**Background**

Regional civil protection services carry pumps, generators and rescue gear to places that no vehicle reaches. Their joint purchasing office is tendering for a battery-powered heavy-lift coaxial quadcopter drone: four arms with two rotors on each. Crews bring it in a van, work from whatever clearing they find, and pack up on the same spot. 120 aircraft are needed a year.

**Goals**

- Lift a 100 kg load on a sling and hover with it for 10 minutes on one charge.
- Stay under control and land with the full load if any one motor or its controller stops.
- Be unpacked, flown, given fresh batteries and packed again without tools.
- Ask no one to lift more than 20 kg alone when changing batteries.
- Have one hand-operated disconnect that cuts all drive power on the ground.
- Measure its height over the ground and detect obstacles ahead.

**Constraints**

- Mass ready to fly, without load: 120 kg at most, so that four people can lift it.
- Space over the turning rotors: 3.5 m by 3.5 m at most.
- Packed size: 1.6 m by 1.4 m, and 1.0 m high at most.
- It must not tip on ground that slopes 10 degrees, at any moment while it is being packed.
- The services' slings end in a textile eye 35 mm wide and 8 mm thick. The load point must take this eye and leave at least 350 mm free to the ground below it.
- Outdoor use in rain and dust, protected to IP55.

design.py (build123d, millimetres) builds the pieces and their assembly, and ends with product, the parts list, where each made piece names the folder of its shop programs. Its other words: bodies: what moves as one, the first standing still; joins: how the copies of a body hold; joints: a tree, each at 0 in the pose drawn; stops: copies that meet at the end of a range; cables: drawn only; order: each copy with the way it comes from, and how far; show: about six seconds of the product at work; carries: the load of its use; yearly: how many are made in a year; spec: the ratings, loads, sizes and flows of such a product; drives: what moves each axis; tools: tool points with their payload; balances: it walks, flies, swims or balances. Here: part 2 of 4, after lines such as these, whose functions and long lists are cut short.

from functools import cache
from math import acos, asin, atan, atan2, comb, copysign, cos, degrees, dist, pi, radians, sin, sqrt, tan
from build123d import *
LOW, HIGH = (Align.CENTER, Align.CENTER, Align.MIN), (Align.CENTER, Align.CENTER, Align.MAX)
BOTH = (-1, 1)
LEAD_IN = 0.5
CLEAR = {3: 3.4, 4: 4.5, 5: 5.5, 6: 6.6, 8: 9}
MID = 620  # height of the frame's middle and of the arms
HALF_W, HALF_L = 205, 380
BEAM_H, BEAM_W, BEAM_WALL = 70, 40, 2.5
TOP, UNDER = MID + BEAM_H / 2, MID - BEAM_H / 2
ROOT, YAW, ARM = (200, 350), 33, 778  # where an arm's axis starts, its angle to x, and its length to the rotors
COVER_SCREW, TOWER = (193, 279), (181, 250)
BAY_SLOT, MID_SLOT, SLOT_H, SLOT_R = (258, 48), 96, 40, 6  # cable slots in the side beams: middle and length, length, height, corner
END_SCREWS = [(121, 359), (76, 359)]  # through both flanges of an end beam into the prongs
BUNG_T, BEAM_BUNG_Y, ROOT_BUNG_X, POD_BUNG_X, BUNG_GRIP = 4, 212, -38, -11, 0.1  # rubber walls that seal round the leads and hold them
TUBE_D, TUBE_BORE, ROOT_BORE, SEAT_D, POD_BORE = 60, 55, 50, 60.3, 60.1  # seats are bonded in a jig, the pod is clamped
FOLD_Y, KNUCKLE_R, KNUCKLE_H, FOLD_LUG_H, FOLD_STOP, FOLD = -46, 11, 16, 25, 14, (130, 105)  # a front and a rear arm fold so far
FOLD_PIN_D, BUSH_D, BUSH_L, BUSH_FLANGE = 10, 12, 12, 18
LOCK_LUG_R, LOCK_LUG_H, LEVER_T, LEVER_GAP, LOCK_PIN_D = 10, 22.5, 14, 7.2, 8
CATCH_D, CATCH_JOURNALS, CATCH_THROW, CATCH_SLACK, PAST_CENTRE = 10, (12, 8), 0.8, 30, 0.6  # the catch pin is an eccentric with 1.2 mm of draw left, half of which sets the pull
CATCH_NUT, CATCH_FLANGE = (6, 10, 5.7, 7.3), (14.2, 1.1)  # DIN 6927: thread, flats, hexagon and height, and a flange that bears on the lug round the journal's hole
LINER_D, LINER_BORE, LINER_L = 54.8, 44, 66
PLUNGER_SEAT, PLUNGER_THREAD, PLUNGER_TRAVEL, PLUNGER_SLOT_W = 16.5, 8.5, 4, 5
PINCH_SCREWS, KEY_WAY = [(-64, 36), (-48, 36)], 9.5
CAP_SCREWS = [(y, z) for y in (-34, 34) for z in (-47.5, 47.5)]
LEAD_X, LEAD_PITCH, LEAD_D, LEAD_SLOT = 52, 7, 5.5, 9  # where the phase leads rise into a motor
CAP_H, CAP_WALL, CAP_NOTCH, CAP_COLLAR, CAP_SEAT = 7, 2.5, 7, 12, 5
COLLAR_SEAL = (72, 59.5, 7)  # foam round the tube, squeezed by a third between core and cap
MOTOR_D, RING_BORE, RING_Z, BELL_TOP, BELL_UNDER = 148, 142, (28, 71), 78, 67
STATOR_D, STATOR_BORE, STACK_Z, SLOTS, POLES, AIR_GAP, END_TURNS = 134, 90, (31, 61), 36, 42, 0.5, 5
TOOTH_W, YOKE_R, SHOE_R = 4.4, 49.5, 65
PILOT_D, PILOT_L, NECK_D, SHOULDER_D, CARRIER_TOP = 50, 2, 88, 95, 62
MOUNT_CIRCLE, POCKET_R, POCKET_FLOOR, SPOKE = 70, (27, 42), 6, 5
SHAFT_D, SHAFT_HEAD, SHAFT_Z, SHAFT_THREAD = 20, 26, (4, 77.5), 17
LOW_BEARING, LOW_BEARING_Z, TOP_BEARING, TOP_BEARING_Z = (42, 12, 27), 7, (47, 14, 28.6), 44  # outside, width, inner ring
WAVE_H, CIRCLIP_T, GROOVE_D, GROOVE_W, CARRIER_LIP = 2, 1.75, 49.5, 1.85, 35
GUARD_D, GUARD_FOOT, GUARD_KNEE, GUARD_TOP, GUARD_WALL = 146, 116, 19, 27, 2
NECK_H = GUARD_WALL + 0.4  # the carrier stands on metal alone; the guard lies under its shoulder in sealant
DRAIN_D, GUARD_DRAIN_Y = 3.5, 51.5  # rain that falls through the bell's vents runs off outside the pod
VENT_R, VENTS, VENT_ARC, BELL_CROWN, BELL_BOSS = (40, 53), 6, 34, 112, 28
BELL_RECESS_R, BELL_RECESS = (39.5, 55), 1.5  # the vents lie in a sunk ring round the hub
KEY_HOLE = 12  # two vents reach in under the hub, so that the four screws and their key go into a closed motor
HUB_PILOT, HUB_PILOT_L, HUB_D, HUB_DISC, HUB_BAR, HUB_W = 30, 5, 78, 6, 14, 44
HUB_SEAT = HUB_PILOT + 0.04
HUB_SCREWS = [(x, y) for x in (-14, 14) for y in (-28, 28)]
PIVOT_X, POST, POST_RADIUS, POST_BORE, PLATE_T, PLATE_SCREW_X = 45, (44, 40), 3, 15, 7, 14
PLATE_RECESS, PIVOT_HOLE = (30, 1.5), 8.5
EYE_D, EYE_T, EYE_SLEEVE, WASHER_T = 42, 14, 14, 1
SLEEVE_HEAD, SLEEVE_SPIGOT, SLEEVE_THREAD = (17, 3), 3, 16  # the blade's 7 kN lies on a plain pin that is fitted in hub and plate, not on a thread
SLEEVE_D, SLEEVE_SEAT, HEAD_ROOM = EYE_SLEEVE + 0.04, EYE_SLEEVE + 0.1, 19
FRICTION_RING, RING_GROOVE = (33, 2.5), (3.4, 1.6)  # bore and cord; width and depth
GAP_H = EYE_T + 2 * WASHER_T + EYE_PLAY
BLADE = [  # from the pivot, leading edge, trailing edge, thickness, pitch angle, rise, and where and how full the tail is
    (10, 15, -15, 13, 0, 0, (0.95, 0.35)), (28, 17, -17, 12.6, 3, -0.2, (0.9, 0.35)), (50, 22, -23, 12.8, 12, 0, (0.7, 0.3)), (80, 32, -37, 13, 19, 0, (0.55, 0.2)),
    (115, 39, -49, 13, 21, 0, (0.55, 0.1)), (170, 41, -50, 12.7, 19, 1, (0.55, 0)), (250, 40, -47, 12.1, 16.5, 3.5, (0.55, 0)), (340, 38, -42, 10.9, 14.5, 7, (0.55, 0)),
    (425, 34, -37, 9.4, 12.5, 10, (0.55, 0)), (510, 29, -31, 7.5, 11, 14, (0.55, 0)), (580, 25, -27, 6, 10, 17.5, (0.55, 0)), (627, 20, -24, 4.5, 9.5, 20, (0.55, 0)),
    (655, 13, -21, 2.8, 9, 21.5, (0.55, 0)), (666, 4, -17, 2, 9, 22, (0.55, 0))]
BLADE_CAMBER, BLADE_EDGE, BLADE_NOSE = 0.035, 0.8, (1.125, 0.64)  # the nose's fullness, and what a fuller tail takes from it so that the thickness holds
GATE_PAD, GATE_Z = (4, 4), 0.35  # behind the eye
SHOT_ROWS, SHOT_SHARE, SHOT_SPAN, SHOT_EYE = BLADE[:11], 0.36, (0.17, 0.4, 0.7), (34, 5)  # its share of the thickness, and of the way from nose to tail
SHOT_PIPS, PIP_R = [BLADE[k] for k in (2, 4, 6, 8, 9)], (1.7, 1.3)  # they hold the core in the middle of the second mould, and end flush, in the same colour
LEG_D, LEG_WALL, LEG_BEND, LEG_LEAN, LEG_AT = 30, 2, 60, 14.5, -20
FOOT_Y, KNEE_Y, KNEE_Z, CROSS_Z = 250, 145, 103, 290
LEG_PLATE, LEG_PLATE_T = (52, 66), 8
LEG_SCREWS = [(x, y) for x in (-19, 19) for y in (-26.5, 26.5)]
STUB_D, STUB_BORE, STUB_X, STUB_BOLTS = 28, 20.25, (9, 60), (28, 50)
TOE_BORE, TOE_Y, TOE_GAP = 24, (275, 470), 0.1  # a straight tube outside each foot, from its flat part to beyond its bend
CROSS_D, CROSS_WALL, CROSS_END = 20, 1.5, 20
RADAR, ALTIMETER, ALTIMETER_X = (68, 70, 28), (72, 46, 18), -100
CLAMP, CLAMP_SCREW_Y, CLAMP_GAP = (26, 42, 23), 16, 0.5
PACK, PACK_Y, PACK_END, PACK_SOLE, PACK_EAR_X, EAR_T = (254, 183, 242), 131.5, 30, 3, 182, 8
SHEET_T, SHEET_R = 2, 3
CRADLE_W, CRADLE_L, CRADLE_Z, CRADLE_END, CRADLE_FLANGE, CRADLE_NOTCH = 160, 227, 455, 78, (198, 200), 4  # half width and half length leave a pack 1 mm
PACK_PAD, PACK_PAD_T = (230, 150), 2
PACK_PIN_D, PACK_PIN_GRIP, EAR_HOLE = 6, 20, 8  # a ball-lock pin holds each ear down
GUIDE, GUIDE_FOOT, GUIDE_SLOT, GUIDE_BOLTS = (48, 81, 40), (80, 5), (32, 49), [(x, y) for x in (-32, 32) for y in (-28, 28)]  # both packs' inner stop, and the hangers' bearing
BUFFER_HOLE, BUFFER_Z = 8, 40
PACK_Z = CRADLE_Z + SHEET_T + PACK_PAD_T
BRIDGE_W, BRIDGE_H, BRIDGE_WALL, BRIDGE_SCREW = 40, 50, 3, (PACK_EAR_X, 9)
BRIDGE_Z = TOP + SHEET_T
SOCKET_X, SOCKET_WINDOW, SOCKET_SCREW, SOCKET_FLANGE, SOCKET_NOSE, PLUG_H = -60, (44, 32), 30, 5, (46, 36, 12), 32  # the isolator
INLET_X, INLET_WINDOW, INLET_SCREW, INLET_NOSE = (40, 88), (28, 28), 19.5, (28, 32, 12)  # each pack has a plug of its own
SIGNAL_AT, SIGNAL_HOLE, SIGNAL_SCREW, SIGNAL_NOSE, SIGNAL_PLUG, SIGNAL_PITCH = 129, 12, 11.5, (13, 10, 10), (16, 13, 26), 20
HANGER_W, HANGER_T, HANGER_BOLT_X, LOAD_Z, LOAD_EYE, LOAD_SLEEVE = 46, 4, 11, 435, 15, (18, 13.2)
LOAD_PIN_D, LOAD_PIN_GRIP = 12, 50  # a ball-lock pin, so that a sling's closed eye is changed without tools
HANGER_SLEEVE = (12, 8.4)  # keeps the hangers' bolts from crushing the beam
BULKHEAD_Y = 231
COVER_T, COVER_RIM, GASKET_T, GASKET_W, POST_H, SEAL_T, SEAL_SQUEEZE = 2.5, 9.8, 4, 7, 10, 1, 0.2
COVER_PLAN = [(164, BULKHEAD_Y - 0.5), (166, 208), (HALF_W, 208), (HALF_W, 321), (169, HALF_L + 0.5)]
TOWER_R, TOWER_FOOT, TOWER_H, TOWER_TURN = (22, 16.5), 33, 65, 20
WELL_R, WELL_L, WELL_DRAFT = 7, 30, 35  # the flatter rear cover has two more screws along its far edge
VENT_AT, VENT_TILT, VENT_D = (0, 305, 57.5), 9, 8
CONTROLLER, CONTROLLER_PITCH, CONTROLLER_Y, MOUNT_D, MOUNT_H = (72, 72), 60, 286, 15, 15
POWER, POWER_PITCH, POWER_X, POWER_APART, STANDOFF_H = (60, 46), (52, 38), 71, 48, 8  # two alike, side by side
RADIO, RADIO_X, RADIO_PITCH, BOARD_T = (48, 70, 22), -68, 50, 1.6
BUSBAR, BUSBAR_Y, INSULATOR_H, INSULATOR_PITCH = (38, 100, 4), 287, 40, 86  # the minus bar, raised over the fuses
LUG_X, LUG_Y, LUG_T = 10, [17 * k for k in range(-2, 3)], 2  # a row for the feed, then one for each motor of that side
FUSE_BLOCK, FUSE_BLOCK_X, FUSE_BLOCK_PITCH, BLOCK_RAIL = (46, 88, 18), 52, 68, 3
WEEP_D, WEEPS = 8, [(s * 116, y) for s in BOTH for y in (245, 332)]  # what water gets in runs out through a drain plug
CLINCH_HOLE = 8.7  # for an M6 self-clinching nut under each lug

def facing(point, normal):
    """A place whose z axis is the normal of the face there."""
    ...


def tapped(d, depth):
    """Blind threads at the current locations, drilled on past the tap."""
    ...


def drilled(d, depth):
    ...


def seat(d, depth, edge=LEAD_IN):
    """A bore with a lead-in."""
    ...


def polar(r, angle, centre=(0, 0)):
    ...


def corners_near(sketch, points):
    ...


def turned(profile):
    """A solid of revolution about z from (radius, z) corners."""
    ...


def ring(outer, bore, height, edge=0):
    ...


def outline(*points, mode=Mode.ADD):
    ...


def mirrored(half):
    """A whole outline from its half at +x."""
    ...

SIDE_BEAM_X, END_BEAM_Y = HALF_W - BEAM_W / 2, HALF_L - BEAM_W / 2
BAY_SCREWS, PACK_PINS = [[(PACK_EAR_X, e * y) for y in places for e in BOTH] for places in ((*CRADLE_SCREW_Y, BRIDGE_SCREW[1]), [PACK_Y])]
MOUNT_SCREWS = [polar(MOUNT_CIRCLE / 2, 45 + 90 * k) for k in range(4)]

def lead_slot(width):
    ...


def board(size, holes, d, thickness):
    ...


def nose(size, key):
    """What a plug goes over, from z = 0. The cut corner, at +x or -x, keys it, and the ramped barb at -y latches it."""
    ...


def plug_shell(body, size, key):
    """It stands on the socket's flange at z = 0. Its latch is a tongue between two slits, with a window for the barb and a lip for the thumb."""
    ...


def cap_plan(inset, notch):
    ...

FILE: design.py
def pod_cap(collar):
    """A drafted dish with four screw bosses; with a collar the arm tube passes through it."""
    with BuildPart() as cap:
        for z, inset, radius, mode in ((CAP_H, 0, 1.2, Mode.ADD), (CAP_H - CAP_WALL, CAP_WALL, 1, Mode.SUBTRACT)):
            with BuildPart(mode=mode) as dish:
                loft([Pos(0, 0, h) * cap_plan(inset + 0.07 * h, CAP_NOTCH) for h in (0, z)], ruled=True)
                fillet(dish.edges().group_by(Axis.Z)[-1], radius)
        with Locations(*CAP_SCREWS):
            Cone(5.6, 5.9, CAP_H - CAP_WALL + 0.5, align=LOW)
        if collar:
            with Locations((0, 0, CAP_H)):
                Cone(TUBE_D / 2 + 3.1, TUBE_D / 2 + 2.8, CAP_COLLAR - CAP_H, align=LOW)
            Cone(TUBE_D / 2 + 0.6, TUBE_D / 2 + 0.25, CAP_COLLAR, align=LOW, mode=Mode.SUBTRACT)
        with Locations(*CAP_SCREWS):
            Cylinder(CLEAR[4] / 2, CAP_H, align=LOW, mode=Mode.SUBTRACT)
        with Locations(*[(x, y, CAP_H) for x, y in CAP_SCREWS]):
            Cone(4, 4.15, CAP_H - CAP_SEAT, align=HIGH, mode=Mode.SUBTRACT)
    return cap.part


def make_outer_cap():
    return pod_cap(False)


def make_inner_cap():
    return pod_cap(True)


def make_collar_seal():
    return ring(*COLLAR_SEAL)


# ---------------------------------------------------------------- motors

WAVE_Z, CIRCLIP_Z = LOW_BEARING_Z - WAVE_H, TOP_BEARING_Z + TOP_BEARING[1]
CARRIER_FOOT = [(PILOT_D / 2 - 0.5, -PILOT_L), (PILOT_D / 2, 0.5 - PILOT_L), (PILOT_D / 2, 0), (NECK_D / 2, 0), (NECK_D / 2, NECK_H), (SHOULDER_D / 2, NECK_H)]
CARRIER_SEAT = [(STATOR_BORE / 2 - 0.52, CARRIER_TOP), (STATOR_BORE / 2 - 0.02, CARRIER_TOP - 0.5), (STATOR_BORE / 2 - 0.02, STACK_Z[0]), (SHOULDER_D / 2, STACK_Z[0])]
TOP_SEAT = TOP_BEARING[0] / 2 - 0.01  # N7, so that the ring stays tight in the warm carrier
CARRIER_DRAINS = [facing((*polar(SHOULDER_D / 2, 30 + 90 * k), POCKET_FLOOR + 2), (*polar(1, 30 + 90 * k), 0)) for k in range(4)]
CARRIER_BORE = [(TOP_SEAT + 0.5, CARRIER_TOP), (TOP_SEAT, CARRIER_TOP - 0.5), (TOP_SEAT, TOP_BEARING_Z), (LOW_BEARING[0] / 2 + 0.51, TOP_BEARING_Z),
                (LOW_BEARING[0] / 2 + 0.01, TOP_BEARING_Z - 0.5), (LOW_BEARING[0] / 2 + 0.01, WAVE_Z), (CARRIER_LIP / 2, WAVE_Z), (CARRIER_LIP / 2, -PILOT_L)]


def carrier_pockets():
    width, middle = POCKET_R[1] - POCKET_R[0], sum(POCKET_R) / 2
    end = degrees(asin((SPOKE + width) / 2 / middle))
    with BuildSketch(Plane.XY.offset(POCKET_FLOOR)) as pockets:
        with PolarLocations(0, 4):
            SlotArc(Edge.make_circle(middle, start_angle=end, end_angle=90 - end), width)
    return pockets.sketch


def make_stator_carrier():
    with BuildPart() as carrier:
        add(turned([*CARRIER_FOOT, *reversed(CARRIER_SEAT), *CARRIER_BORE]))
        with Locations((0, 0, CIRCLIP_Z)):
            Cylinder(GROOVE_D / 2, GROOVE_W, align=LOW, mode=Mode.SUBTRACT)
        extrude(carrier_pockets(), amount=CARRIER_TOP, mode=Mode.SUBTRACT)
        with Locations(*[(x, y, POCKET_FLOOR) for x, y in MOUNT_SCREWS]):
            drilled(CLEAR[6], POCKET_FLOOR)
        with Locations(*CARRIER_DRAINS):
            drilled(DRAIN_D, 8)
    return carrier.part


def guard_profile():
    r, knee, foot, t = GUARD_D / 2, GUARD_KNEE, GUARD_FOOT / 2, GUARD_WALL
    return [(NECK_D / 2 + 0.2, 0), (foot, 0), (r - 0.3, knee), (r, GUARD_TOP), (r - t, GUARD_TOP), (r - t - 0.3, knee + 0.7), (foot - 1, t), (NECK_D / 2 + 0.25, t)]


def make_motor_guard():
    with BuildPart() as guard:
        with BuildSketch(Plane.XZ) as section:
            outline(*guard_profile())
            for corners, radius in ((guard_profile()[1:3], 2 * GUARD_WALL), (guard_profile()[5:7], GUARD_WALL)):
                fillet(corners_near(section, corners), radius)
        revolve(axis=Axis.Z)
        extrude(lead_slot(6.5), amount=GUARD_WALL, mode=Mode.SUBTRACT)
        with Locations(*[(0, s * GUARD_DRAIN_Y, GUARD_WALL) for s in BOTH]):
            drilled(DRAIN_D, GUARD_WALL)
    return guard.part


def stator_teeth():
    with BuildSketch() as teeth:
        with PolarLocations(0, SLOTS):
            Rectangle(STATOR_D / 2 - 1, TOOTH_W, align=(Align.MIN, Align.CENTER))
    return teeth.sketch


def make_stator_stack():
    with BuildPart() as stack:
        with BuildSketch(Plane.XY.offset(STACK_Z[0])):
            Circle(STATOR_D / 2)
            Circle(SHOE_R, mode=Mode.SUBTRACT)
            with PolarLocations(SHOE_R, SLOTS, 180 / SLOTS):
                Rectangle(8, 2.4, mode=Mode.SUBTRACT)
            add(stator_teeth())
            Circle(YOKE_R)
            Circle(STATOR_BORE / 2, mode=Mode.SUBTRACT)
        extrude(amount=STACK_Z[1] - STACK_Z[0])
        with Locations(facing((0, 0, STACK_Z[0]), (0, 0, -1))):
            seat(STATOR_BORE, 1)
    return stack.part


def make_stator_winding():
    low, high = STACK_Z[0] - END_TURNS, STACK_Z[1] + END_TURNS
    with BuildPart() as winding:  # a coil round each tooth
        with BuildSketch(Plane.XY.offset(low)):
            Circle(SHOE_R - 0.5)
            Circle(YOKE_R + 0.3, mode=Mode.SUBTRACT)
            with PolarLocations(0, SLOTS, 180 / SLOTS):
                outline((YOKE_R + 5, 0), (SHOE_R, -0.9), (SHOE_R, 0.9), mode=Mode.SUBTRACT)
        extrude(amount=high - low)
        with BuildSketch(Plane.XY.offset(STACK_Z[0])):
            add(stator_teeth())
        extrude(amount=STACK_Z[1] - STACK_Z[0], mode=Mode.SUBTRACT)
    return winding.part


def make_magnet_ring():
    inner = STATOR_D / 2 + AIR_GAP
    with BuildPart() as magnets:
        with BuildSketch(Plane.XY.offset(STACK_Z[0])):
            Circle(RING_BORE / 2 - 0.03)
            Circle(inner, mode=Mode.SUBTRACT)
            with PolarLocations(inner, POLES):
                Rectangle(5, 1.2, mode=Mode.SUBTRACT)
        extrude(amount=STACK_Z[1] - STACK_Z[0])
    return magnets.part


def make_rotor_ring():
    with BuildPart() as drum:
        with Locations((0, 0, RING_Z[0])):
            add(ring(MOTOR_D, RING_BORE, RING_Z[1] - RING_Z[0], LEAD_IN))
    return drum.part


BELL_UNDERSIDE = [(SHAFT_D / 2 + 0.52, CIRCLIP_Z), (BELL_BOSS / 2, CIRCLIP_Z), (BELL_BOSS / 2, BELL_UNDER - 4), (BELL_BOSS / 2 + 4, BELL_UNDER), (RING_BORE / 2 - 0.53, BELL_UNDER),
                  (RING_BORE / 2 - 0.03, BELL_UNDER + 0.5), (RING_BORE / 2 - 0.03, RING_Z[1]), (MOTOR_D / 2, RING_Z[1])]
BELL_CROWN_LINE = [(HUB_PILOT / 2 - 0.5, BELL_TOP + HUB_PILOT_L), (HUB_PILOT / 2, BELL_TOP + HUB_PILOT_L - 0.5), (HUB_PILOT / 2, BELL_TOP), (BELL_CROWN / 2, BELL_TOP),
                   (MOTOR_D / 2 - 8, BELL_TOP - 1.2), (MOTOR_D / 2 - 2.5, BELL_TOP - 2.8), (MOTOR_D / 2, RING_Z[1] + 2)]
BELL_BORE = [(SHAFT_D / 2 + 0.02, CIRCLIP_Z + 0.5), (SHAFT_D / 2 + 0.02, BELL_TOP), (CLEAR[8] / 2, BELL_TOP), (CLEAR[8] / 2, BELL_TOP + HUB_PILOT_L)]


def bell_vents():
    with BuildSketch(Plane.XY.offset(BELL_UNDER)) as vents:
        with PolarLocations(0, VENTS):
            SlotArc(Edge.make_circle(sum(VENT_R) / 2, start_angle=30 - VENT_ARC / 2, end_angle=30 + VENT_ARC / 2), VENT_R[1] - VENT_R[0])
        with PolarLocations(0, 2, 90):
            SlotArc(Edge.make_line((MOUNT_CIRCLE / 2, 0), (sum(VENT_R) / 2, 0)), KEY_HOLE)
    return vents.sketch


def make_bell_cap():
    with BuildPart() as cap:
        add(turned([*BELL_UNDERSIDE, *reversed(BELL_CROWN_LINE), *reversed(BELL_BORE)]))
        with BuildSketch(Plane.XY.offset(BELL_TOP)):
            Circle(BELL_RECESS_R[1])
            Circle(BELL_RECESS_R[0], mode=Mode.SUBTRACT)
        extrude(amount=-BELL_RECESS, mode=Mode.SUBTRACT)
        extrude(bell_vents(), amount=BELL_TOP, mode=Mode.SUBTRACT)
        with Locations(*[(x, y, BELL_TOP) for x, y in HUB_SCREWS]):
            drilled(5, BELL_TOP - BELL_UNDER)
    return cap.part


JOURNAL, SHAFT_FILLET = SHAFT_D / 2 + 0.005, 0.5  # k5
SHAFT_LINE = [(JOURNAL - 0.8, SHAFT_Z[1]), (JOURNAL, SHAFT_Z[1] - 0.8), (JOURNAL, LOW_BEARING_Z), (SHAFT_HEAD / 2, LOW_BEARING_Z), (SHAFT_HEAD / 2, SHAFT_Z[0])]


def make_motor_shaft():
    with BuildPart() as shaft:
        with BuildSketch(Plane.XZ) as section:
            outline((0, SHAFT_Z[0]), *reversed(SHAFT_LINE), (0, SHAFT_Z[1]))
            fillet(corners_near(section, [(JOURNAL, LOW_BEARING_Z)]), SHAFT_FILLET)
        revolve(axis=Axis.Z)
        with Locations((0, 0, SHAFT_Z[1])):
            tapped(8, SHAFT_THREAD)
    return shaft.part


SPACER_D, SPACER_BORE, SPACER_L = 24.8, SHAFT_D + 0.25, TOP_BEARING_Z - LOW_BEARING_Z - LOW_BEARING[1]


def make_bearing_spacer():
    return ring(SPACER_D, SPACER_BORE, SPACER_L)


# ---------------------------------------------------------------- propellers

def ring_grooves():
    middle = sum(FRICTION_RING) / 2
    with BuildSketch(Plane.XY.offset(HUB_BAR)) as grooves:
        with Locations(*[(s * PIVOT_X, 0) for s in BOTH]):
            Circle(middle + RING_GROOVE[0] / 2)
            Circle(middle - RING_GROOVE[0] / 2, mode=Mode.SUBTRACT)
    return grooves.sketch


SLEEVE_HOLES = [facing((s * PIVOT_X, 0, HUB_DISC), (0, 0, -1)) for s in BOTH]
PLATE_SEATS, PLATE_RECESSES = [[facing((s * PIVOT_X, 0, z), (0, 0, way)) for s in BOTH] for z, way in ((0, -1), (PLATE_T, 1))]


def make_propeller_hub():
    with BuildPart() as hub:
        Cylinder(HUB_D / 2, HUB_DISC, align=LOW)
        with BuildSketch(Plane.XY.offset(HUB_DISC)):
            SlotCenterToCenter(2 * PIVOT_X, HUB_W)
        extrude(amount=HUB_BAR - HUB_DISC)
        with BuildSketch(Plane.XY.offset(HUB_BAR)):
            RectangleRounded(*POST, POST_RADIUS)
        extrude(amount=GAP_H)
        extrude(ring_grooves(), amount=-RING_GROOVE[1], mode=Mode.SUBTRACT)
        with Locations(Rot(180, 0, 0)):
            seat(HUB_SEAT, HUB_PILOT_L + 0.5)
        Cylinder(POST_BORE / 2, HUB_BAR + GAP_H, align=LOW, mode=Mode.SUBTRACT)
        with Locations(*[(x, y, HUB_DISC) for x, y in HUB_SCREWS]):
            drilled(CLEAR[5], HUB_DISC)
        with Locations(*SLEEVE_HOLES):
            seat(EYE_SLEEVE, HUB_BAR)
            Cylinder(HEAD_ROOM / 2, HUB_DISC, align=LOW, mode=Mode.SUBTRACT)
        with Locations(*[(s * PLATE_SCREW_X, 0, HUB_BAR + GAP_H) for s in BOTH]):
            tapped(5, 11)
    return hub.part


def make_hub_plate():
    with BuildPart() as plate:
        with BuildSketch() as plan:
            Rectangle(2 * PIVOT_X, HUB_W - 16)
            with Locations(*[(s * PIVOT_X, 0) for s in BOTH]):
                Circle(EYE_D / 2)
            fillet(plan.vertices().filter_by_position(Axis.X, -PIVOT_X, PIVOT_X), 15)
            with Locations(*[(s * PIVOT_X, 0) for s in BOTH]):
                Circle(PIVOT_HOLE / 2, mode=Mode.SUBTRACT)
            with Locations(*[(s * PLATE_SCREW_X, 0) for s in BOTH]):
                Circle(CLEAR[5] / 2, mode=Mode.SUBTRACT)
        extrude(amount=PLATE_T)
        with Locations(*PLATE_SEATS):
            seat(SLEEVE_SEAT, SLEEVE_SPIGOT)
        with Locations(*PLATE_RECESSES):
            drilled(*PLATE_RECESS)
    return plate.part


SLEEVE_FOOT, SLEEVE_TOP = HUB_DISC - HUB_BAR, GAP_H + SLEEVE_SPIGOT
SLEEVE_LINE = [(SLEEVE_D / 2 - 0.3, SLEEVE_TOP), (SLEEVE_D / 2, SLEEVE_TOP - 0.3), (SLEEVE_D / 2, SLEEVE_FOOT), (SLEEVE_HEAD[0] / 2, SLEEVE_FOOT), (SLEEVE_HEAD[0] / 2, SLEEVE_FOOT - SLEEVE_HEAD[1])]


def make_pivot_sleeve():
    """Pressed up through the hub's bar, whose top is z = 0."""
    with BuildPart() as sleeve:
        add(turned([(0, SLEEVE_LINE[-1][1]), *reversed(SLEEVE_LINE), (0, SLEEVE_TOP)]))
        with Locations((0, 0, SLEEVE_TOP)):
            tapped(8, SLEEVE_THREAD)
    return sleeve.part


def make_pivot_washer():
    return ring(EYE_D - 1, EYE_SLEEVE + 0.3, WASHER_T)


def blade_point(row, u, height):
    """On a section: u of the chord behind the leading edge, and so high over the chord."""
    x, lead, trail, _, pitch, rise, _ = row
    y = lead + (trail - lead) * u
    return x, y, rise + y * tan(radians(pitch)) + height


def blade_camber(row):
    _, lead, trail, _, pitch, _, _ = row
    return BLADE_CAMBER * min(pitch / 7, 1) * (lead - trail)


def face_controls(row, side):
    """The curve from nose to tail: side is 1 for the upper face, -1 for the lower, and 0 for the mean line."""
    thick, (aft, tail) = row[3], row[6]
    nose = BLADE_NOSE[0] - BLADE_NOSE[1] * tail
    return (0, 0), (0, side * nose * thick), (aft, 2.2 * blade_camber(row) + side * tail * thick), (1, side * BLADE_EDGE / 2)


def on_face(row, side, along):
    weights = [comb(3, k) * along ** k * (1 - along) ** (3 - k) for k in range(4)]
    return [sum(weight * v for weight, v in zip(weights, values)) for values in zip(*face_controls(row, side))]


def blade_section(row):
    faces = [[blade_point(row, *p) for p in face_controls(row, s)] for s in BOTH]
    return Face(Wire([*[Edge.make_bezier(*points) for points in faces], Edge.make_line(faces[0][-1], faces[1][-1])]))


def first_shot_section(row):
    return Face(Wire.make_polygon([blade_point(row, *on_face(row, s * SHOT_SHARE, along)) for s in BOTH for along in SHOT_SPAN[::s]]))


@cache
def whole_blade():
    """From its pivot along x. It leads toward +y, so that it turns anticlockwise from above."""
    r, h = EYE_D / 2, EYE_T / 2
    with BuildPart() as solid:
        loft([blade_section(row) for row in BLADE])
        add(turned([(0, -h), (r - 0.2, -h), (r, 0), (r - 0.2, h), (0, h)]))
        with Locations((-r, 0, GATE_Z)):
            Box(2, *GATE_PAD, align=(Align.MIN, Align.CENTER, Align.CENTER))
        Cylinder(EYE_SLEEVE / 2 + 0.125, EYE_T, mode=Mode.SUBTRACT)
    return solid.part


@cache
def first_shot():
    h = EYE_T / 2
    with BuildPart() as room:
        loft([first_shot_section(row) for row in SHOT_ROWS], ruled=True)
        Cylinder(SHOT_EYE[0] / 2, SHOT_EYE[1])
        with Locations(*[blade_point(row, *on_face(row, 0, 0.5)) for row in SHOT_PIPS]):
            add(turned([(0, -h), (PIP_R[1], -h), (PIP_R[0], 0), (PIP_R[1], h), (0, h)]))
    return room.part


def blade(hand, mode):
    """The second shot, or with Mode.INTERSECT the core."""
    with BuildPart() as shot:
        add(whole_blade())
        add(first_shot(), mode=mode)
        if hand < 0:
            mirror(about=Plane.XZ, mode=Mode.REPLACE)
    return shot.part


def make_anticlockwise_blade():
    return blade(1, Mode.SUBTRACT)


def make_clockwise_blade():
    return blade(-1, Mode.SUBTRACT)


def make_anticlockwise_blade_core():
    return blade(1, Mode.INTERSECT)


def make_clockwise_blade_core():
    return blade(-1, Mode.INTERSECT)


# ---------------------------------------------------------------- landing gear

LEG_TOP_Z, FOOT_Z = UNDER - LEG_PLATE_T / 2, LEG_D / 2
LEG_SLOPE = degrees(atan(tan(radians(LEG_LEAN)) * cos(radians(YAW))))  # of the plane that a leg frame is bent in
LEG_RAKE = degrees(atan(tan(radians(LEG_LEAN)) * sin(radians(YAW))))
STUB_TILT = degrees(asin(sin(radians(LEG_LEAN)) * cos(radians(YAW))))


def leg_at(z):
    """The middle of the rear right leg at that height."""
    return (*polar(LEG_AT + (LEG_TOP_Z - z) * tan(radians(LEG_LEAN)), YAW, ROOT), z)


def leg_path():
    """The corners of a leg frame in its own plane: along the body, and up from the feet."""
    up = lambda z: (z - FOOT_Z) / cos(radians(LEG_SLOPE))
    half = [(KNEE_Y, up(KNEE_Z)), (FOOT_Y, 0), (leg_at(FOOT_Z)[1], 0), (leg_at(LEG_TOP_Z)[1], up(LEG_TOP_Z))]
    return [(-x, y) for x, y in reversed(half)] + half


def make_leg_frame():
    with BuildPart() as leg:
        with BuildLine() as path:
            FilletPolyline(*leg_path(), radius=LEG_BEND)
        with BuildSketch(Plane(path.line @ 0, z_dir=path.line % 0)):
            Circle(LEG_D / 2)
            Circle(LEG_D / 2 - LEG_WALL, mode=Mode.SUBTRACT)
        sweep(path=path.line)
    return leg.part


LEG_SOCKET = (LEG_D / cos(radians(LEG_LEAN)) + LEG_PLATE_T * tan(radians(LEG_LEAN)) + 0.3, LEG_D + 0.3)


def make_leg_plate():
    with BuildPart() as plate:
        with BuildSketch():
            RectangleRounded(*LEG_PLATE, 6)
            SlotOverall(*LEG_SOCKET, mode=Mode.SUBTRACT)
            with Locations(*LEG_SCREWS):
                Circle(CLEAR[5] / 2, mode=Mode.SUBTRACT)
        extrude(amount=LEG_PLATE_T)
    return plate.part


STUB_COPE = (LEG_D + 0.25) / 2
STUB_HOLES = [facing((x, STUB_D / 2, 0), (0, 1, 0)) for x in STUB_BOLTS]


def make_leg_stub():
    with BuildPart() as stub:
        with BuildSketch(Plane.YZ.offset(STUB_X[0])):
            Circle(STUB_D / 2)
            Circle(STUB_BORE / 2, mode=Mode.SUBTRACT)
        extrude(amount=STUB_X[1] - STUB_X[0])
        Cylinder(STUB_COPE, 2 * STUB_D, rotation=(0, STUB_TILT, 0), mode=Mode.SUBTRACT)  # coped to the leg
        with Locations(*STUB_HOLES):
            drilled(CLEAR[4], STUB_D)
    return stub.part


def make_leg_toe():
    """Welded on beside a foot, so that the aircraft stands on a slope in whatever order it is packed."""
    return ring(LEG_D, TOE_BORE, TOE_Y[1] - TOE_Y[0], LEAD_IN)


CROSS_X, CROSS_Y = leg_at(CROSS_Z)[:2]
CROSS_HOLES = [facing((s * (CROSS_X - x), CROSS_D / 2, 0), (0, 1, 0)) for s in BOTH for x in STUB_BOLTS]


def make_crossbar():
    with BuildPart() as bar:
        with BuildSketch(Plane.YZ):
            Circle(CROSS_D / 2)
            Circle(CROSS_D / 2 - CROSS_WALL, mode=Mode.SUBTRACT)
        extrude(amount=CROSS_X - CROSS_END, both=True)
        with Locations(*CROSS_HOLES):
            drilled(CLEAR[4], CROSS_D)
    return bar.part


CLAMP_SEAT = CLAMP[2] - CROSS_D / 2 - 9


def make_radar_clamp():
    """About the crossbar's axis; the screws draw it toward the radar at -z."""
    with BuildPart() as clamp:
        with BuildSketch(Plane.YZ) as section:
            with Locations((0, CLAMP_GAP - CROSS_D / 2)):
                Rectangle(CLAMP[1], CLAMP_SEAT + CROSS_D / 2 - CLAMP_GAP, align=(Align.CENTER, Align.MIN))
            with Locations((0, CLAMP_GAP - CROSS_D / 2)):
                RectangleRounded(2 * CLAMP_SCREW_Y - 8, CLAMP[2], 4, align=(Align.CENTER, Align.MIN))
            with Locations((0, -CROSS_D / 2)):
                SlotCenterToCenter(CROSS_D, CROSS_D, rotation=90, mode=Mode.SUBTRACT)
        extrude(amount=CLAMP[0] / 2, both=True)
        with Locations(*[(0, s * CLAMP_SCREW_Y, CLAMP_SEAT) for s in BOTH]):
            drilled(CLEAR[4], CLAMP[2])
    return clamp.part


def radar(size):
    """A sealed case that hangs from its back at z = 0, with a raised radome."""
    with BuildPart() as case:
        with BuildSketch():
            RectangleRounded(*size[:2], 8)
        extrude(amount=7 - size[2])
        with BuildSketch(Plane.XY.offset(7 - size[2])):
            RectangleRounded(size[0] - 12, size[1] - 4, 6)
        extrude(amount=-7)
        fillet(case.edges().group_by(Axis.Z)[0], 2.5)
        with Locations((0, 0, 7 - size[2])):
            with GridLocations(size[0] - 6, size[1] - 20, 2, 2):
                Cylinder(2.2, 1.4, align=HIGH)  # the heads of its lid's screws
        with Locations(*[(0, s * CLAMP_SCREW_Y, 0) for s in BOTH]):
            drilled(4, 9)
    return case.part


def make_forward_radar():
    return radar(RADAR)


def make_height_radar():
    return radar(ALTIMETER)


# ---------------------------------------------------------------- battery bay

def bent_strip(points):
    """The section of a sheet bent along the corners of its middle line."""
    with BuildSketch() as section:
        with BuildLine():
            FilletPolyline(*points, radius=SHEET_R + SHEET_T / 2)
        trace(line_width=SHEET_T)
    return section.sketch


CRADLE_FLAT = (CRADLE_W - SHEET_T - SHEET_R, CRADLE_L - SHEET_T - SHEET_R)  # the floor between the bends
CRADLE_SIDE = [(CRADLE_FLAT[1] - CRADLE_NOTCH, 110), (CRADLE_FLANGE[1], 140)]  # half length of a side, and the height where it has that
CRADLE_WINDOWS = [(x, 34) for x in (-102, -34, 34, 102)]
CRADLE_WINDOW, TRUSS_RADIUS = (48, 20), 7
CRADLE_SLOT = (MID_SLOT + 4, SLOT_H + 4)  # wider than the beam's lined slot behind it, so that no lead can lie on the sheet's edge
CRADLE_TRUSS = [[(y - 48, 22 + 78 * (k % 2)), (y + 48, 22 + 78 * (k % 2)), (y, 100 - 78 * (k % 2))] for k, y in enumerate(range(-150, 151, 75))]
HANGER_SLOT = (GUIDE_SLOT[0] + 6, GUIDE_SLOT[1] + 6)  # the sheet never touches the hangers
CRADLE_HOLES = {CLEAR[5]: BAY_SCREWS, EAR_HOLE: PACK_PINS}

def make_cradle():
    """About the middle of its floor's underside."""
    mid, rim = SHEET_T / 2, TOP - CRADLE_Z
    with BuildPart() as cradle:
        with BuildSketch(Plane.XZ):
            add(bent_strip([(-CRADLE_FLANGE[0], rim + mid), (mid - CRADLE_W, rim + mid), (mid - CRADLE_W, mid), (CRADLE_W - mid, mid), (CRADLE_W - mid, rim + mid), (CRADLE_FLANGE[0], rim + mid)]))
        extrude(amount=CRADLE_SIDE[0][0], both=True)
        with BuildSketch(Plane.YZ):
            for s in BOTH:
                outline(*[(s * y, z) for y, z in CRADLE_SIDE], (s * CRADLE_FLANGE[1], rim + 5), (s * CRADLE_SIDE[0][0], rim + 5))
            with Locations((0, MID - CRADLE_Z)):
                RectangleRounded(*CRADLE_SLOT, SLOT_R)
            with BuildSketch(mode=Mode.PRIVATE) as truss:
                for corners in CRADLE_TRUSS:
                    outline(*corners)
                fillet(truss.vertices(), TRUSS_RADIUS)
            add(truss.sketch)
        extrude(amount=HALF_W, both=True, mode=Mode.SUBTRACT)
        with BuildSketch(Plane.YZ):
            add(bent_strip([(mid - CRADLE_L, CRADLE_END), (mid - CRADLE_L, mid), (CRADLE_L - mid, mid), (CRADLE_L - mid, CRADLE_END)]))
        extrude(amount=CRADLE_FLAT[0] - CRADLE_NOTCH, both=True)
        with BuildSketch(Plane.XZ):
            with Locations(*CRADLE_WINDOWS):
                SlotOverall(*CRADLE_WINDOW)
            with Locations((0, BUFFER_Z)):
                Circle(BUFFER_HOLE / 2)
        extrude(amount=HALF_L, both=True, mode=Mode.SUBTRACT)
        with BuildSketch():
            RectangleRounded(*HANGER_SLOT, 3)
            with Locations(*GUIDE_BOLTS):
                Circle(CLEAR[4] / 2)
        extrude(amount=SHEET_T, mode=Mode.SUBTRACT)
        for d, places in CRADLE_HOLES.items():
            with Locations(*[(s * x, y, rim + SHEET_T) for s in BOTH for x, y in places]):
                drilled(d, SHEET_T)
    return cradle.part


def make_pack_guide():
    """Its tapered flanks lead the packs onto their seats, and its slot takes the swing of the load."""
    half, high = GUIDE[1] / 2, GUIDE[2]
    with BuildPart() as guide:
        with BuildSketch(Plane.YZ):
            outline(*mirrored([(half, 0), (half, high - 16), (half - 7, high)]))
        extrude(amount=GUIDE[0] / 2, both=True)
        with BuildSketch():
            RectangleRounded(GUIDE_FOOT[0], GUIDE[1], 5)
            with Locations(*GUIDE_BOLTS):
                Circle(CLEAR[4] / 2, mode=Mode.SUBTRACT)
        extrude(amount=GUIDE_FOOT[1])
        Box(*GUIDE_SLOT, high, align=LOW, mode=Mode.SUBTRACT)
        chamfer([edge for level in (0, -1) for edge in guide.faces().sort_by(Axis.Z)[level].inner_wires().sort_by(SortBy.LENGTH)[-1].edges()], 2)
    return guide.part


def make_pack_pad():
    with BuildPart() as pad:
        with BuildSketch():
            RectangleRounded(*PACK_PAD, 10)
        extrude(amount=PACK_PAD_T)
    return pad.part


BRIDGE_FEET = [Pos(s * BRIDGE_SCREW[0], e * BRIDGE_SCREW[1], BRIDGE_WALL) for s in BOTH for e in BOTH]
BRIDGE_TAPS = [Pos(x + s * reach, 0, BRIDGE_H) for x, reach in ((SOCKET_X, SOCKET_SCREW), *[(x, INLET_SCREW) for x in INLET_X], (SIGNAL_AT, SIGNAL_SCREW)) for s in BOTH]
BRIDGE_BOLTS = [facing((s * HANGER_BOLT_X, BRIDGE_W / 2, BRIDGE_H / 2), (0, 1, 0)) for s in BOTH]


def socket_windows():
    with BuildSketch() as windows:
        for x, size in ((SOCKET_X, SOCKET_WINDOW), *[(x, INLET_WINDOW) for x in INLET_X]):
            with Locations((x, 0)):
                RectangleRounded(*size, 6)
    return windows.sketch


def make_load_beam():
    with BuildPart() as beam:
        with BuildSketch(Plane.XZ):
            outline(*mirrored([(CRADLE_FLANGE[0], 0), (CRADLE_FLANGE[0] - BRIDGE_H, BRIDGE_H)]))
        extrude(amount=BRIDGE_W / 2, both=True)
        with Locations((0, 0, BRIDGE_H / 2)):
            Box(2 * HALF_W, BRIDGE_W - 2 * BRIDGE_WALL, BRIDGE_H - 2 * BRIDGE_WALL, mode=Mode.SUBTRACT)
        extrude(socket_windows(), amount=BRIDGE_H, mode=Mode.SUBTRACT)
        with Locations(*BRIDGE_FEET):
            drilled(CLEAR[5], BRIDGE_WALL)
        with Locations((SIGNAL_AT, 0, BRIDGE_H)):
            drilled(SIGNAL_HOLE, BRIDGE_H)
        with Locations(*BRIDGE_TAPS):
            drilled(3, BRIDGE_WALL)
        with Locations(*BRIDGE_BOLTS):
            drilled(HANGER_SLEEVE[0] + 0.2, BRIDGE_W)
    return beam.part


HANGER_L = BRIDGE_Z + BRIDGE_H / 2 - LOAD_Z


def hanger_plate(bore):
    with BuildPart() as hanger:  # about the load pin
        with BuildSketch() as plan:
            outline(*mirrored([(LOAD_EYE, 0), (LOAD_EYE, HANGER_L - 60), (HANGER_W / 2, HANGER_L - 20), (HANGER_W / 2, HANGER_L + 15)]))
            fillet(plan.vertices().group_by(Axis.Y)[-1], 6)
            Circle(LOAD_EYE)
            Circle(bore / 2, mode=Mode.SUBTRACT)
            with Locations(*[(s * HANGER_BOLT_X, HANGER_L) for s in BOTH]):
                Circle(CLEAR[8] / 2, mode=Mode.SUBTRACT)
        extrude(amount=HANGER_T)
    return hanger.part


def make_load_hanger():
    return hanger_plate(LOAD_SLEEVE[1])  # the pin's balls pass it and the sleeve


def make_rear_load_hanger():
    return hanger_plate(LOAD_PIN_D + 0.1)  # they catch behind this one


def make_hanger_sleeve():
    return ring(*HANGER_SLEEVE, BRIDGE_W)


def make_load_sleeve():
    return ring(*LOAD_SLEEVE, BRIDGE_W)  # the sling's eye lies on it


TERMINAL = (60, PACK[1] / 2 - 22)


def pack_case(side):
    """Its outlet lies toward +y, and beside it, at +x or -x, the on-button with the four lamps of the gauge."""
    with BuildPart() as case:
        with Locations((0, 0, PACK_SOLE)):
            Box(PACK[0] + 8, PACK[1] - 1, PACK[2] - PACK_SOLE, align=LOW)  # its ends lie in the frame
        fillet(case.edges().filter_by(Axis.X), 8)
        with BuildSketch(Plane.XY.offset(PACK[2])):
            with Locations(*[(s * TERMINAL[0], TERMINAL[1]) for s in BOTH]):
                RectangleRounded(60, 22, 5)
        extrude(amount=3)
        with Locations((side * TERMINAL[0], TERMINAL[1], PACK[2] + 3)):
            with Locations((side * 16, 0)):
                Cylinder(7, 1.5, align=LOW)
            with Locations((-side * 10, 0)), GridLocations(8, 0, 4, 1):
                Cylinder(2, 0.6, align=LOW)
    return case.part


def pack_end(handle, grip):
    """A moulded end frame from x = 0 outward, with a carrying handle and an ear that lies on the cradle's flange."""
    half, high = PACK[1] / 2, PACK[2]
    with BuildPart() as frame:
        with BuildSketch(Plane.YZ) as plan:
            outline(*mirrored([(half + 1, 0), (half + 1, high + 12), (half - 26, high + 12), (half - 34, high + 4)]))
            fillet(plan.vertices().filter_by_position(Axis.X, -half, half, inclusive=(False, False)), 3)
            fillet(plan.vertices().filter_by(lambda v: abs(v.X) > half), 9)
        extrude(amount=PACK_END)
        with BuildSketch(Plane.YZ.offset(PACK_END - grip[0])) as loop:
            outline(*mirrored([(half - 14, high), (half - 42, high + handle)]))
            fillet(loop.vertices().group_by(Axis.Y)[-1], 14)
            with BuildSketch(mode=Mode.PRIVATE) as opening:
                outline(*mirrored([(half - 20 - grip[1], high + 8), (half - 40 - grip[1] / 2, high + handle - grip[1])]))
                fillet(opening.vertices(), 4)
            add(opening.sketch, mode=Mode.SUBTRACT)
        extrude(amount=grip[0])
        with BuildSketch(Plane.YZ.offset(PACK_END)):
            with Locations((0, high - 22), (0, high - 100), (0, high - 180)):
                with GridLocations(44, 0, 4, 1):
                    RectangleRounded(34, 30, 4)
        extrude(amount=-7, mode=Mode.SUBTRACT)
        with BuildSketch(Plane.XY.offset(BRIDGE_Z - PACK_Z)) as ear:
            outline(*[(x - PACK[0] / 2, s * y) for s, rows in ((1, 1), (-1, -1)) for x, y in [(PACK[0] / 2 + PACK_END, 45), (PACK_EAR_X + 11, 14)][::rows]])
            with Locations((PACK_EAR_X - PACK[0] / 2, 0)):
                Circle(EAR_HOLE / 2, mode=Mode.SUBTRACT)
        extrude(amount=EAR_T)
    return frame.part


def pack_frame(stout):
    """Two end frames on a sole, turned so that the stout handle is on the aircraft's left."""
    with BuildPart() as frame:
        Box(PACK[0] + 2 * PACK_END, PACK[1] - 18, PACK_SOLE, align=LOW)
        for turn, handle, grip in ((stout, 46, (22, 13)), (stout + 180, 34, (8, 7))):
            with Locations(Rot(0, 0, turn) * Pos(PACK[0] / 2, 0, 0)):
                add(pack_end(handle, grip))
        add(pack_case(1), mode=Mode.SUBTRACT)
    return frame.part


def make_front_pack_frame():
    return pack_frame(180)


def make_rear_pack_frame():
    return pack_frame(0)


def flanged(screw, window, noses):
    """A socket whose body passes down through the load beam; z = 0 on the beam's top."""
    with BuildPart() as socket:
        with BuildSketch():
            RectangleRounded(2 * screw + 7.5, BRIDGE_W, 4)
            with Locations(*[(s * screw, 0) for s in BOTH]):
                Circle(CLEAR[3] / 2, mode=Mode.SUBTRACT)
        extrude(amount=SOCKET_FLANGE)
        extrude(window, amount=-BRIDGE_H - 2)
        with Locations((0, 0, SOCKET_FLANGE)):
            add(noses)
    return socket.part


def make_bay_socket():
    return flanged(SOCKET_SCREW, RectangleRounded(SOCKET_WINDOW[0] - 1, SOCKET_WINDOW[1] - 1, 6), [nose(SOCKET_NOSE, 1)])


def make_pack_socket():
    return flanged(INLET_SCREW, RectangleRounded(INLET_WINDOW[0] - 1, INLET_WINDOW[1] - 1, 6), [nose(INLET_NOSE, -1)])


SIGNAL_WAYS = [Rot(0, 0, turn) * Pos(0, -SIGNAL_PITCH / 2, 0) for turn in (0, 180)]


def make_signal_socket():
    return flanged(SIGNAL_SCREW, Circle(SIGNAL_HOLE / 2 - 0.5), [place * nose(SIGNAL_NOSE, 1) for place in SIGNAL_WAYS])


def make_signal_plug():
    return plug_shell(SIGNAL_PLUG, SIGNAL_NOSE, 1)


def make_pack_plug():
    return plug_shell((INLET_NOSE[0] + 4, INLET_NOSE[1] + 4, PLUG_H), INLET_NOSE, -1)


def make_main_plug():
    with BuildPart() as plug:
        add(plug_shell((80, BRIDGE_W, PLUG_H + 2), SOCKET_NOSE, 1))
        with Locations(*[(s * SOCKET_SCREW, 0, 0) for s in BOTH]):
            Cylinder(4, 3, align=LOW, mode=Mode.SUBTRACT)
        with BuildSketch(Plane.XZ) as handle:
            outline((-15, 31), (17, 31), (17, 55), (46, 83), (34, 105), (-15, 61))
            fillet(handle.vertices().filter_by_position(Axis.Y, 45, 130), 10)
            with Locations((28, 84)):
                Circle(4, mode=Mode.SUBTRACT)
        extrude(amount=9, both=True)
    return plug.part


# ---------------------------------------------------------------- equipment bays and covers

TRAY_SCREWS = [(s * x, y) for s in BOTH for x, y in (COVER_SCREW, TOWER, *END_SCREWS)]
BULKHEAD_W = HALF_W - BEAM_W - 1
CONTROLLER_HOLES = [(a * CONTROLLER_PITCH / 2, b * CONTROLLER_PITCH / 2) for a in BOTH for b in BOTH]
POWER_HOLES = [(a * POWER_PITCH[0] / 2, b * POWER_PITCH[1] / 2) for a in BOTH for b in BOTH]
MOUNT_PLACES = [(x, CONTROLLER_Y + y) for x, y in CONTROLLER_HOLES]
POWER_PLACES = [(POWER_X, CONTROLLER_Y + s * POWER_APART / 2) for s in BOTH]
STANDOFF_PLACES = [(at[0] + x, at[1] + y) for at in POWER_PLACES for x, y in POWER_HOLES]
RADIO_PLACES = [(RADIO_X, CONTROLLER_Y + s * RADIO_PITCH / 2) for s in BOTH]
INSULATOR_PLACES = [(0, BUSBAR_Y + e * INSULATOR_PITCH / 2) for e in BOTH]
FUSE_BLOCK_PLACES = [(s * FUSE_BLOCK_X, BUSBAR_Y + e * FUSE_BLOCK_PITCH / 2) for s in BOTH for e in BOTH]
RADAR_LEAD_HOLE, GROMMET_HOLE = (-122, 290), 8
FRONT_TRAY_HOLES = {CLEAR[4]: MOUNT_PLACES + RADIO_PLACES, 4.2: STANDOFF_PLACES, GROMMET_HOLE: [RADAR_LEAD_HOLE]}
REAR_TRAY_HOLES = {CLEAR[5]: INSULATOR_PLACES + FUSE_BLOCK_PLACES}


def tray_plan():
    """The floor: it laps under the beams and the corner blocks up to the leg plates, and has a relief at each end of the bulkhead's bend."""
    bend = BULKHEAD_Y + SHEET_T + SHEET_R
    return mirrored([(BULKHEAD_W, bend), (BULKHEAD_W, bend + 3), (BULKHEAD_W + 3, bend + 3), (BULKHEAD_W + 3, bend), (HALF_W - 3, bend), (HALF_W - 3, 295), (179, 295), (141, 353),
                     (141, HALF_L - 6)])


def tray(holes):
    """z = 0 on its floor's upper face."""
    mid = SHEET_T / 2
    with BuildPart() as sheet:
        with BuildSketch(Plane.YZ):
            add(bent_strip([(BULKHEAD_Y + 20, -mid), (BULKHEAD_Y + mid, -mid), (BULKHEAD_Y + mid, BEAM_H)]))
        extrude(amount=BULKHEAD_W, both=True)
        with BuildSketch():
            outline(*tray_plan())
        extrude(amount=-SHEET_T)
        with BuildSketch():
            with Locations(*[(s * (BULKHEAD_W + 1.5), BULKHEAD_Y) for s in BOTH]):
                Rectangle(3, 2 * (SHEET_T + SHEET_R + 3))
            for d, places in [(CLEAR[5], TRAY_SCREWS), (WEEP_D, WEEPS), *holes.items()]:
                with Locations(*places):
                    Circle(d / 2)
        extrude(amount=-SHEET_T, mode=Mode.SUBTRACT)
    return sheet.part


def make_front_tray():
    return tray(FRONT_TRAY_HOLES)


def make_rear_tray():
    return tray(REAR_TRAY_HOLES)


def make_flight_controller_board():
    return board(CONTROLLER, CONTROLLER_HOLES, 4.3, BOARD_T)


def make_power_board():
    return board(POWER, POWER_HOLES, 3.2, BOARD_T)


LUG_HOLES = [(s * LUG_X, y) for s in BOTH for y in LUG_Y]


def make_busbar():
    with BuildPart() as bar:
        with BuildSketch():
            RectangleRounded(*BUSBAR[:2], 5)
            with Locations(*LUG_HOLES):
                Circle(CLINCH_HOLE / 2, mode=Mode.SUBTRACT)
            with Locations(*[(0, e * INSULATOR_PITCH / 2) for e in BOTH]):
                Circle(CLEAR[5] / 2, mode=Mode.SUBTRACT)
        extrude(amount=BUSBAR[2])
    return bar.part


def cover_plan(inset):
    with BuildSketch() as plan:
        outline(*mirrored(COVER_PLAN))
        fillet(plan.vertices(), 8)
        if inset:
            offset(amount=-inset)
    return plan.sketch


def facets(planes, inset, radius):
    """A crest of the cover, symmetric about x = 0: what lies behind flat faces, each given by three of its points, with its edges rounded."""
    with BuildPart() as crest:
        with Locations((0, 300, -10)):
            Box(600, 400, 200, align=LOW)
        for points in planes:
            for s in BOTH if points[0][0] > 0 else (1,):
                a, b, c = [Vector(s * x, y, z) for x, y, z in points]
                normal = (b - a).cross(c - a).normalized()
                normal *= 1 if normal.dot(a - Vector(0, 300, 0)) > 0 else -1
                split(bisect_by=Plane(a - normal * inset, z_dir=normal), keep=Keep.BOTTOM)
        fillet(crest.edges().filter_by(lambda e: e.center().Z > -9), radius - inset)
        split(bisect_by=Plane.XY.offset(COVER_RIM - inset - 0.3))
    return crest.part


def level(y0, z0, y1, z1):
    """A face that runs straight across the cover."""
    return [(-1, y0, z0), (1, y0, z0), (1, y1, z1)]


FRONT_CRESTS = [
    [level(250, 24, 345, 17), level(375, COVER_RIM, 345, 17.5), level(237, 5, 241, 24), [(178, 260, COVER_RIM), (178, 320, COVER_RIM), (150, 260, 23)], [(180, 320, COVER_RIM), (152, 372, COVER_RIM), (135, 330, 18)]],
    [level(245, 39, 352, 33), level(366, 14, 352, 33), level(236, 5, 241, 39), [(118, 245, 39), (110, 300, 36), (134, 245, 20)], [(110, 300, 36), (86, 352, 33), (124, 306, 17)]],
    [level(246, 67, 352, 50), level(372, COVER_RIM, 352, 50), level(235, 5, 245, 67), [(60, 246, 67), (36, 352, 50), (82, 246, 39)]]]
REAR_CRESTS = [
    [level(250, 21, 345, 19), level(375, COVER_RIM, 350, 19), level(237, 5, 241, 21), [(180, 260, COVER_RIM), (180, 320, COVER_RIM), (158, 260, 21)], [(180, 320, COVER_RIM), (152, 372, COVER_RIM), (142, 330, 19)]],
    [level(245, 30, 325, 28), level(345, 18, 325, 28), level(236.5, 5, 241, 30), [(112, 245, 30), (92, 325, 28), (132, 245, 19)]]]


def tower(inset):
    """A mast over a satellite antenna, whose foot flares toward the middle."""
    with BuildPart() as mast:
        with BuildSketch(Plane.XY.offset(COVER_RIM - 3)):
            with Locations((TOWER_R[0] - TOWER_FOOT, 0)):
                Ellipse(TOWER_FOOT - inset, TOWER_R[0] - inset)
        with BuildSketch(Plane.XY.offset(TOWER_H + 1)):
            Circle(TOWER_R[1] - inset)
        loft()
        split(bisect_by=Plane.XY.offset(COVER_RIM - inset - 0.3))
        split(bisect_by=Plane.XY.offset(TOWER_H - inset), keep=Keep.BOTTOM)
        fillet(mast.edges().group_by(Axis.Z)[-1], 5 - inset)
    return mast.part


COVER_HOLES, REAR_COVER_HOLES = [[Pos(s * x, y, COVER_RIM) for s in BOTH] for x, y in (COVER_SCREW, END_SCREWS[1])]


def cover_form(crests, towers, inset):
    """The cover's outside, or with the wall as inset the tool that it is drawn over."""
    with BuildPart() as form:
        extrude(cover_plan(inset), amount=COVER_RIM - inset, taper=5)
        fillet(form.edges().group_by(Axis.Z)[-1], 3.5 - inset)
        for planes in crests:
            add(facets(planes, inset, 5))
        if towers:
            with Locations(*[Pos(s * TOWER[0], TOWER[1]) * Rot(0, 0, 90 - s * (90 + TOWER_TURN)) for s in BOTH]):
                add(tower(inset))
        else:
            with BuildSketch(Plane.XY.offset(COVER_RIM - inset)):  # a well for each screw, open toward the edge so that it drains
                with Locations(*[(hole.position.X, hole.position.Y + WELL_L / 2) for hole in REAR_COVER_HOLES]):
                    SlotCenterToCenter(WELL_L, 2 * (WELL_R + inset * tan(radians(45 - WELL_DRAFT / 2))), rotation=90)
            extrude(amount=15, taper=-WELL_DRAFT, mode=Mode.SUBTRACT)
    return form.part


def cover(crests, towers):
    with BuildPart() as shell:
        add(cover_form(crests, towers, 0))
        add(cover_form(crests, towers, COVER_T), mode=Mode.SUBTRACT)
        with Locations(*COVER_HOLES, *REAR_COVER_HOLES * (not towers)):
            drilled(CLEAR[5], COVER_RIM)
    return shell.part


VENT_HOLE = Pos(VENT_AT) * Rot(-VENT_TILT, 0, 0)


def make_front_cover():
    with BuildPart() as shell:
        add(cover(FRONT_CRESTS, True))
        with Locations(VENT_HOLE):
            Cylinder(VENT_D / 2, 4 * COVER_T, mode=Mode.SUBTRACT)
    return shell.part


def make_rear_cover():
    return cover(REAR_CRESTS, False)


def make_cover_gasket():
    with BuildPart() as gasket:
        with BuildSketch():
            add(cover_plan(0))
            add(cover_plan(GASKET_W), mode=Mode.SUBTRACT)
        extrude(amount=GASKET_T)
    return gasket.part


# ---------------------------------------------------------------- bungs

POWER_D, FEED_D, PACK_LEAD_D, SIGNAL_D, AUX_D = 6.5, 11, 10, 3, 4
POLES_BY_HEIGHT = ((0, -12.3), (1, -4.1)), ((0, 12.3), (1, 4.1))  # for the upper and the lower controller: minus or plus, and the height in the arm
SIGNAL_Z, BEAM_SIGNAL_Z, FEED_Z = (-18.6, 18.6), (-2.5, 2.5), (MID - 7, MID + 7)
FEED_X, RIBBON_X, SIGNAL_X = 178, 190, 198  # side by side in a side beam
AUX_Z = (MID, MID + 9)  # forward: a power board's lead on each side, and on the right the packs' signal lead over it
RIBBON = [z for pair in POLES_BY_HEIGHT for _, z in pair]


def lead_holes(x, heights, d):
    """One for each lead, a little tight on it."""
    with Locations(*[(x, z) for z in heights]):
        Circle((d - BUNG_GRIP) / 2, mode=Mode.SUBTRACT)


def beam_bung(heights, d):
    with BuildPart() as bung:
        with BuildSketch():
            Rectangle(BEAM_W - 2 * BEAM_WALL, BEAM_H - 2 * BEAM_WALL)
            lead_holes(RIBBON_X - SIDE_BEAM_X, RIBBON, POWER_D)
            lead_holes(SIGNAL_X - SIDE_BEAM_X, BEAM_SIGNAL_Z, SIGNAL_D)
            lead_holes(FEED_X - SIDE_BEAM_X, [z - MID for z in heights], d)
        extrude(amount=BUNG_T)
    return bung.part


def make_left_front_beam_bung():
    return beam_bung(AUX_Z[:1], AUX_D)


def make_right_front_beam_bung():
    return beam_bung(AUX_Z, AUX_D)


def make_rear_beam_bung():
    return beam_bung(FEED_Z, FEED_D)


def arm_bung(bore):
    with BuildPart() as bung:
        with BuildSketch():
            Circle(bore / 2 - 0.05)
            lead_holes(0, RIBBON, POWER_D)
            lead_holes(0, SIGNAL_Z, SIGNAL_D)
        extrude(amount=BUNG_T)
    return bung.part


def make_root_bung():
    return arm_bung(ROOT_BORE)


def make_pod_bung():
    return arm_bung(LINER_BORE)


def make_phase_bung():
    with BuildPart() as bung:
        with BuildSketch():
            add(lead_slot(LEAD_SLOT - 0.1))
            lead_holes(LEAD_X, [k * LEAD_PITCH for k in (-1, 0, 1)], LEAD_D)
        extrude(amount=BUNG_T)
    return bung.part


# ---------------------------------------------------------------- bought parts

CAP_HEADS = {3: (5.5, 2.5), 4: (7, 3), 5: (8.5, 4), 6: (10, 5), 8: (13, 6)}  # ISO 4762: head, key
BUTTON_HEADS = {3: (5.7, 2), 4: (7.6, 2.5), 5: (9.5, 3), 6: (10.5, 4), 8: (14, 5)}  # ISO 7380
LOCK_NUTS = {4: (7, 3.2, 5), 8: (13, 6.8, 9.2)}  # ISO 10511: flats, hexagon, height


def socket_screw(profile, key):
    top = max(z for _, z in profile)
    with BuildPart() as screw:
        add(turned(profile))
        with BuildSketch(Plane.XY.offset(top)):
            RegularPolygon(key / 2, 6, major_radius=False)
        extrude(amount=-0.55 * top, mode=Mode.SUBTRACT)
    return screw.part


@cache
def cap_screw(d, length):
    head, key = CAP_HEADS[d]
    return socket_screw([(0, -length), (d / 2, -length), (d / 2, 0), (head / 2, 0), (head / 2, 0.9 * d), (0.45 * head, d), (0, d)], key)


@cache
def button_screw(d, length):
    head, key = BUTTON_HEADS[d]
    return socket_screw([(0, -length), (d / 2, -length), (d / 2, 0), (head / 2, 0), (head / 2, 0.1 * d), (0.42 * head, 0.32 * d), (0.62 * key, 0.55 * d), (0, 0.55 * d)], key)


@cache
def lock_nut(d):
    flats, hexagon, height = LOCK_NUTS[d]
    with BuildPart() as nut:
        with BuildSketch():
            RegularPolygon(flats / 2, 6, major_radius=False)
        extrude(amount=hexagon)
        Cylinder(0.46 * flats, height, align=LOW)
        Cylinder(d / 2, height, align=LOW, mode=Mode.SUBTRACT)
    return nut.part


def make_catch_nut():
    (d, flats, hexagon, height), (flange, edge) = CATCH_NUT, CATCH_FLANGE
    with BuildPart() as nut:
        with BuildSketch():
            RegularPolygon(flats / 2, 6, major_radius=False)
        extrude(amount=hexagon)
        Cylinder(flange / 2, edge, align=LOW)
        with Locations((0, 0, edge)):
            Cone(flange / 2, 0.46 * flats, edge, align=LOW)
        Cylinder(0.46 * flats, height, align=LOW)
        Cylinder(d / 2, height, align=LOW, mode=Mode.SUBTRACT)
    return nut.part


FOLD_BOLT_L = 2 * FOLD_LUG_H


def make_fold_bolt():
    """ISO 7379 shoulder screw; z = 0 at the shoulder's end."""
    r, top = FOLD_PIN_D / 2, FOLD_BOLT_L
    with BuildPart() as screw:
        add(turned([(0, -13), (3.25, -13), (4, -12.25), (4, -2.8), (3.125, -2.8), (3.125, 0), (r - 0.3, 0), (r, 0.3), (r, top - 2), (r - 0.3, top - 2), (r - 0.3, top), (8, top),
                    (8, top + 6.36), (7.36, top + 7), (0, top + 7)]))
        with BuildSketch(Plane.XY.offset(top + 7)):
            RegularPolygon(2.5, 6, major_radius=False)
        extrude(amount=-4.2, mode=Mode.SUBTRACT)
    return screw.part


def make_fold_bush():
    """The flange's underside is z = 0."""
    return turned([(FOLD_PIN_D / 2, 1 - BUSH_L), (BUSH_D / 2, 1 - BUSH_L), (BUSH_D / 2, 0), (BUSH_FLANGE / 2, 0), (BUSH_FLANGE / 2, 1), (FOLD_PIN_D / 2, 1)])


def make_roller_bush():
    return ring(BUSH_D, CATCH_D, BUSH_L)


def make_lever_pin():
    with BuildPart() as pin:
        Cylinder(LOCK_PIN_D / 2, 2 * LOCK_LUG_H, align=LOW)
        chamfer(pin.edges().filter_by(GeomType.CIRCLE), 0.8)
    return pin.part


def make_friction_ring():
    with BuildPart() as o_ring:
        Torus(sum(FRICTION_RING) / 2, FRICTION_RING[1] / 2)
    return o_ring.part


def make_clinch_nut():
    return turned([(3, -0.9), (CLINCH_HOLE / 2, -0.9), (CLINCH_HOLE / 2, 0), (5.5, 0), (5.5, 4), (3, 4)])


def make_clamp_plug():
    return turned([(0, -8), (KEY_WAY / 2 - 0.4, -8), (KEY_WAY / 2 + 0.1, -5), (KEY_WAY / 2 + 0.1, 0), (0, 0)])


def make_plunger_body():
    with BuildPart() as body:
        Cylinder(4, PLUNGER_THREAD, align=HIGH)
        with BuildSketch():
            RegularPolygon(5, 6, major_radius=False)
        extrude(amount=3)
        Cylinder(2.03, 4 * PLUNGER_THREAD, mode=Mode.SUBTRACT)
    return body.part


def make_plunger_pin():
    tip = -PLUNGER_THREAD - PLUNGER_TRAVEL
    return turned([(0, tip), (1.7, tip), (2, tip + 0.3), (2, 3), (4.5, 3), (4.5, 5.5), (7, 7), (7, 9), (5, 10.5), (0, 10.5)])


def bearing_rings(size):
    outside, width, inner = size
    return ring(inner, SHAFT_D, width, 0.6), ring(outside, inner + 0.1, width, 0.6)


def make_wave_washer():
    def wave(r):
        return Edge.make_spline([(*polar(r, 15 * k), (WAVE_H - 0.5) / 2 * (1 + cos(radians(45 * k)))) for k in range(24)], periodic=True)
    with BuildPart() as washer:
        extrude(Face.make_surface_from_curves(wave(CARRIER_LIP / 2), wave(20.8)), amount=0.5, dir=(0, 0, 1))
    return washer.part
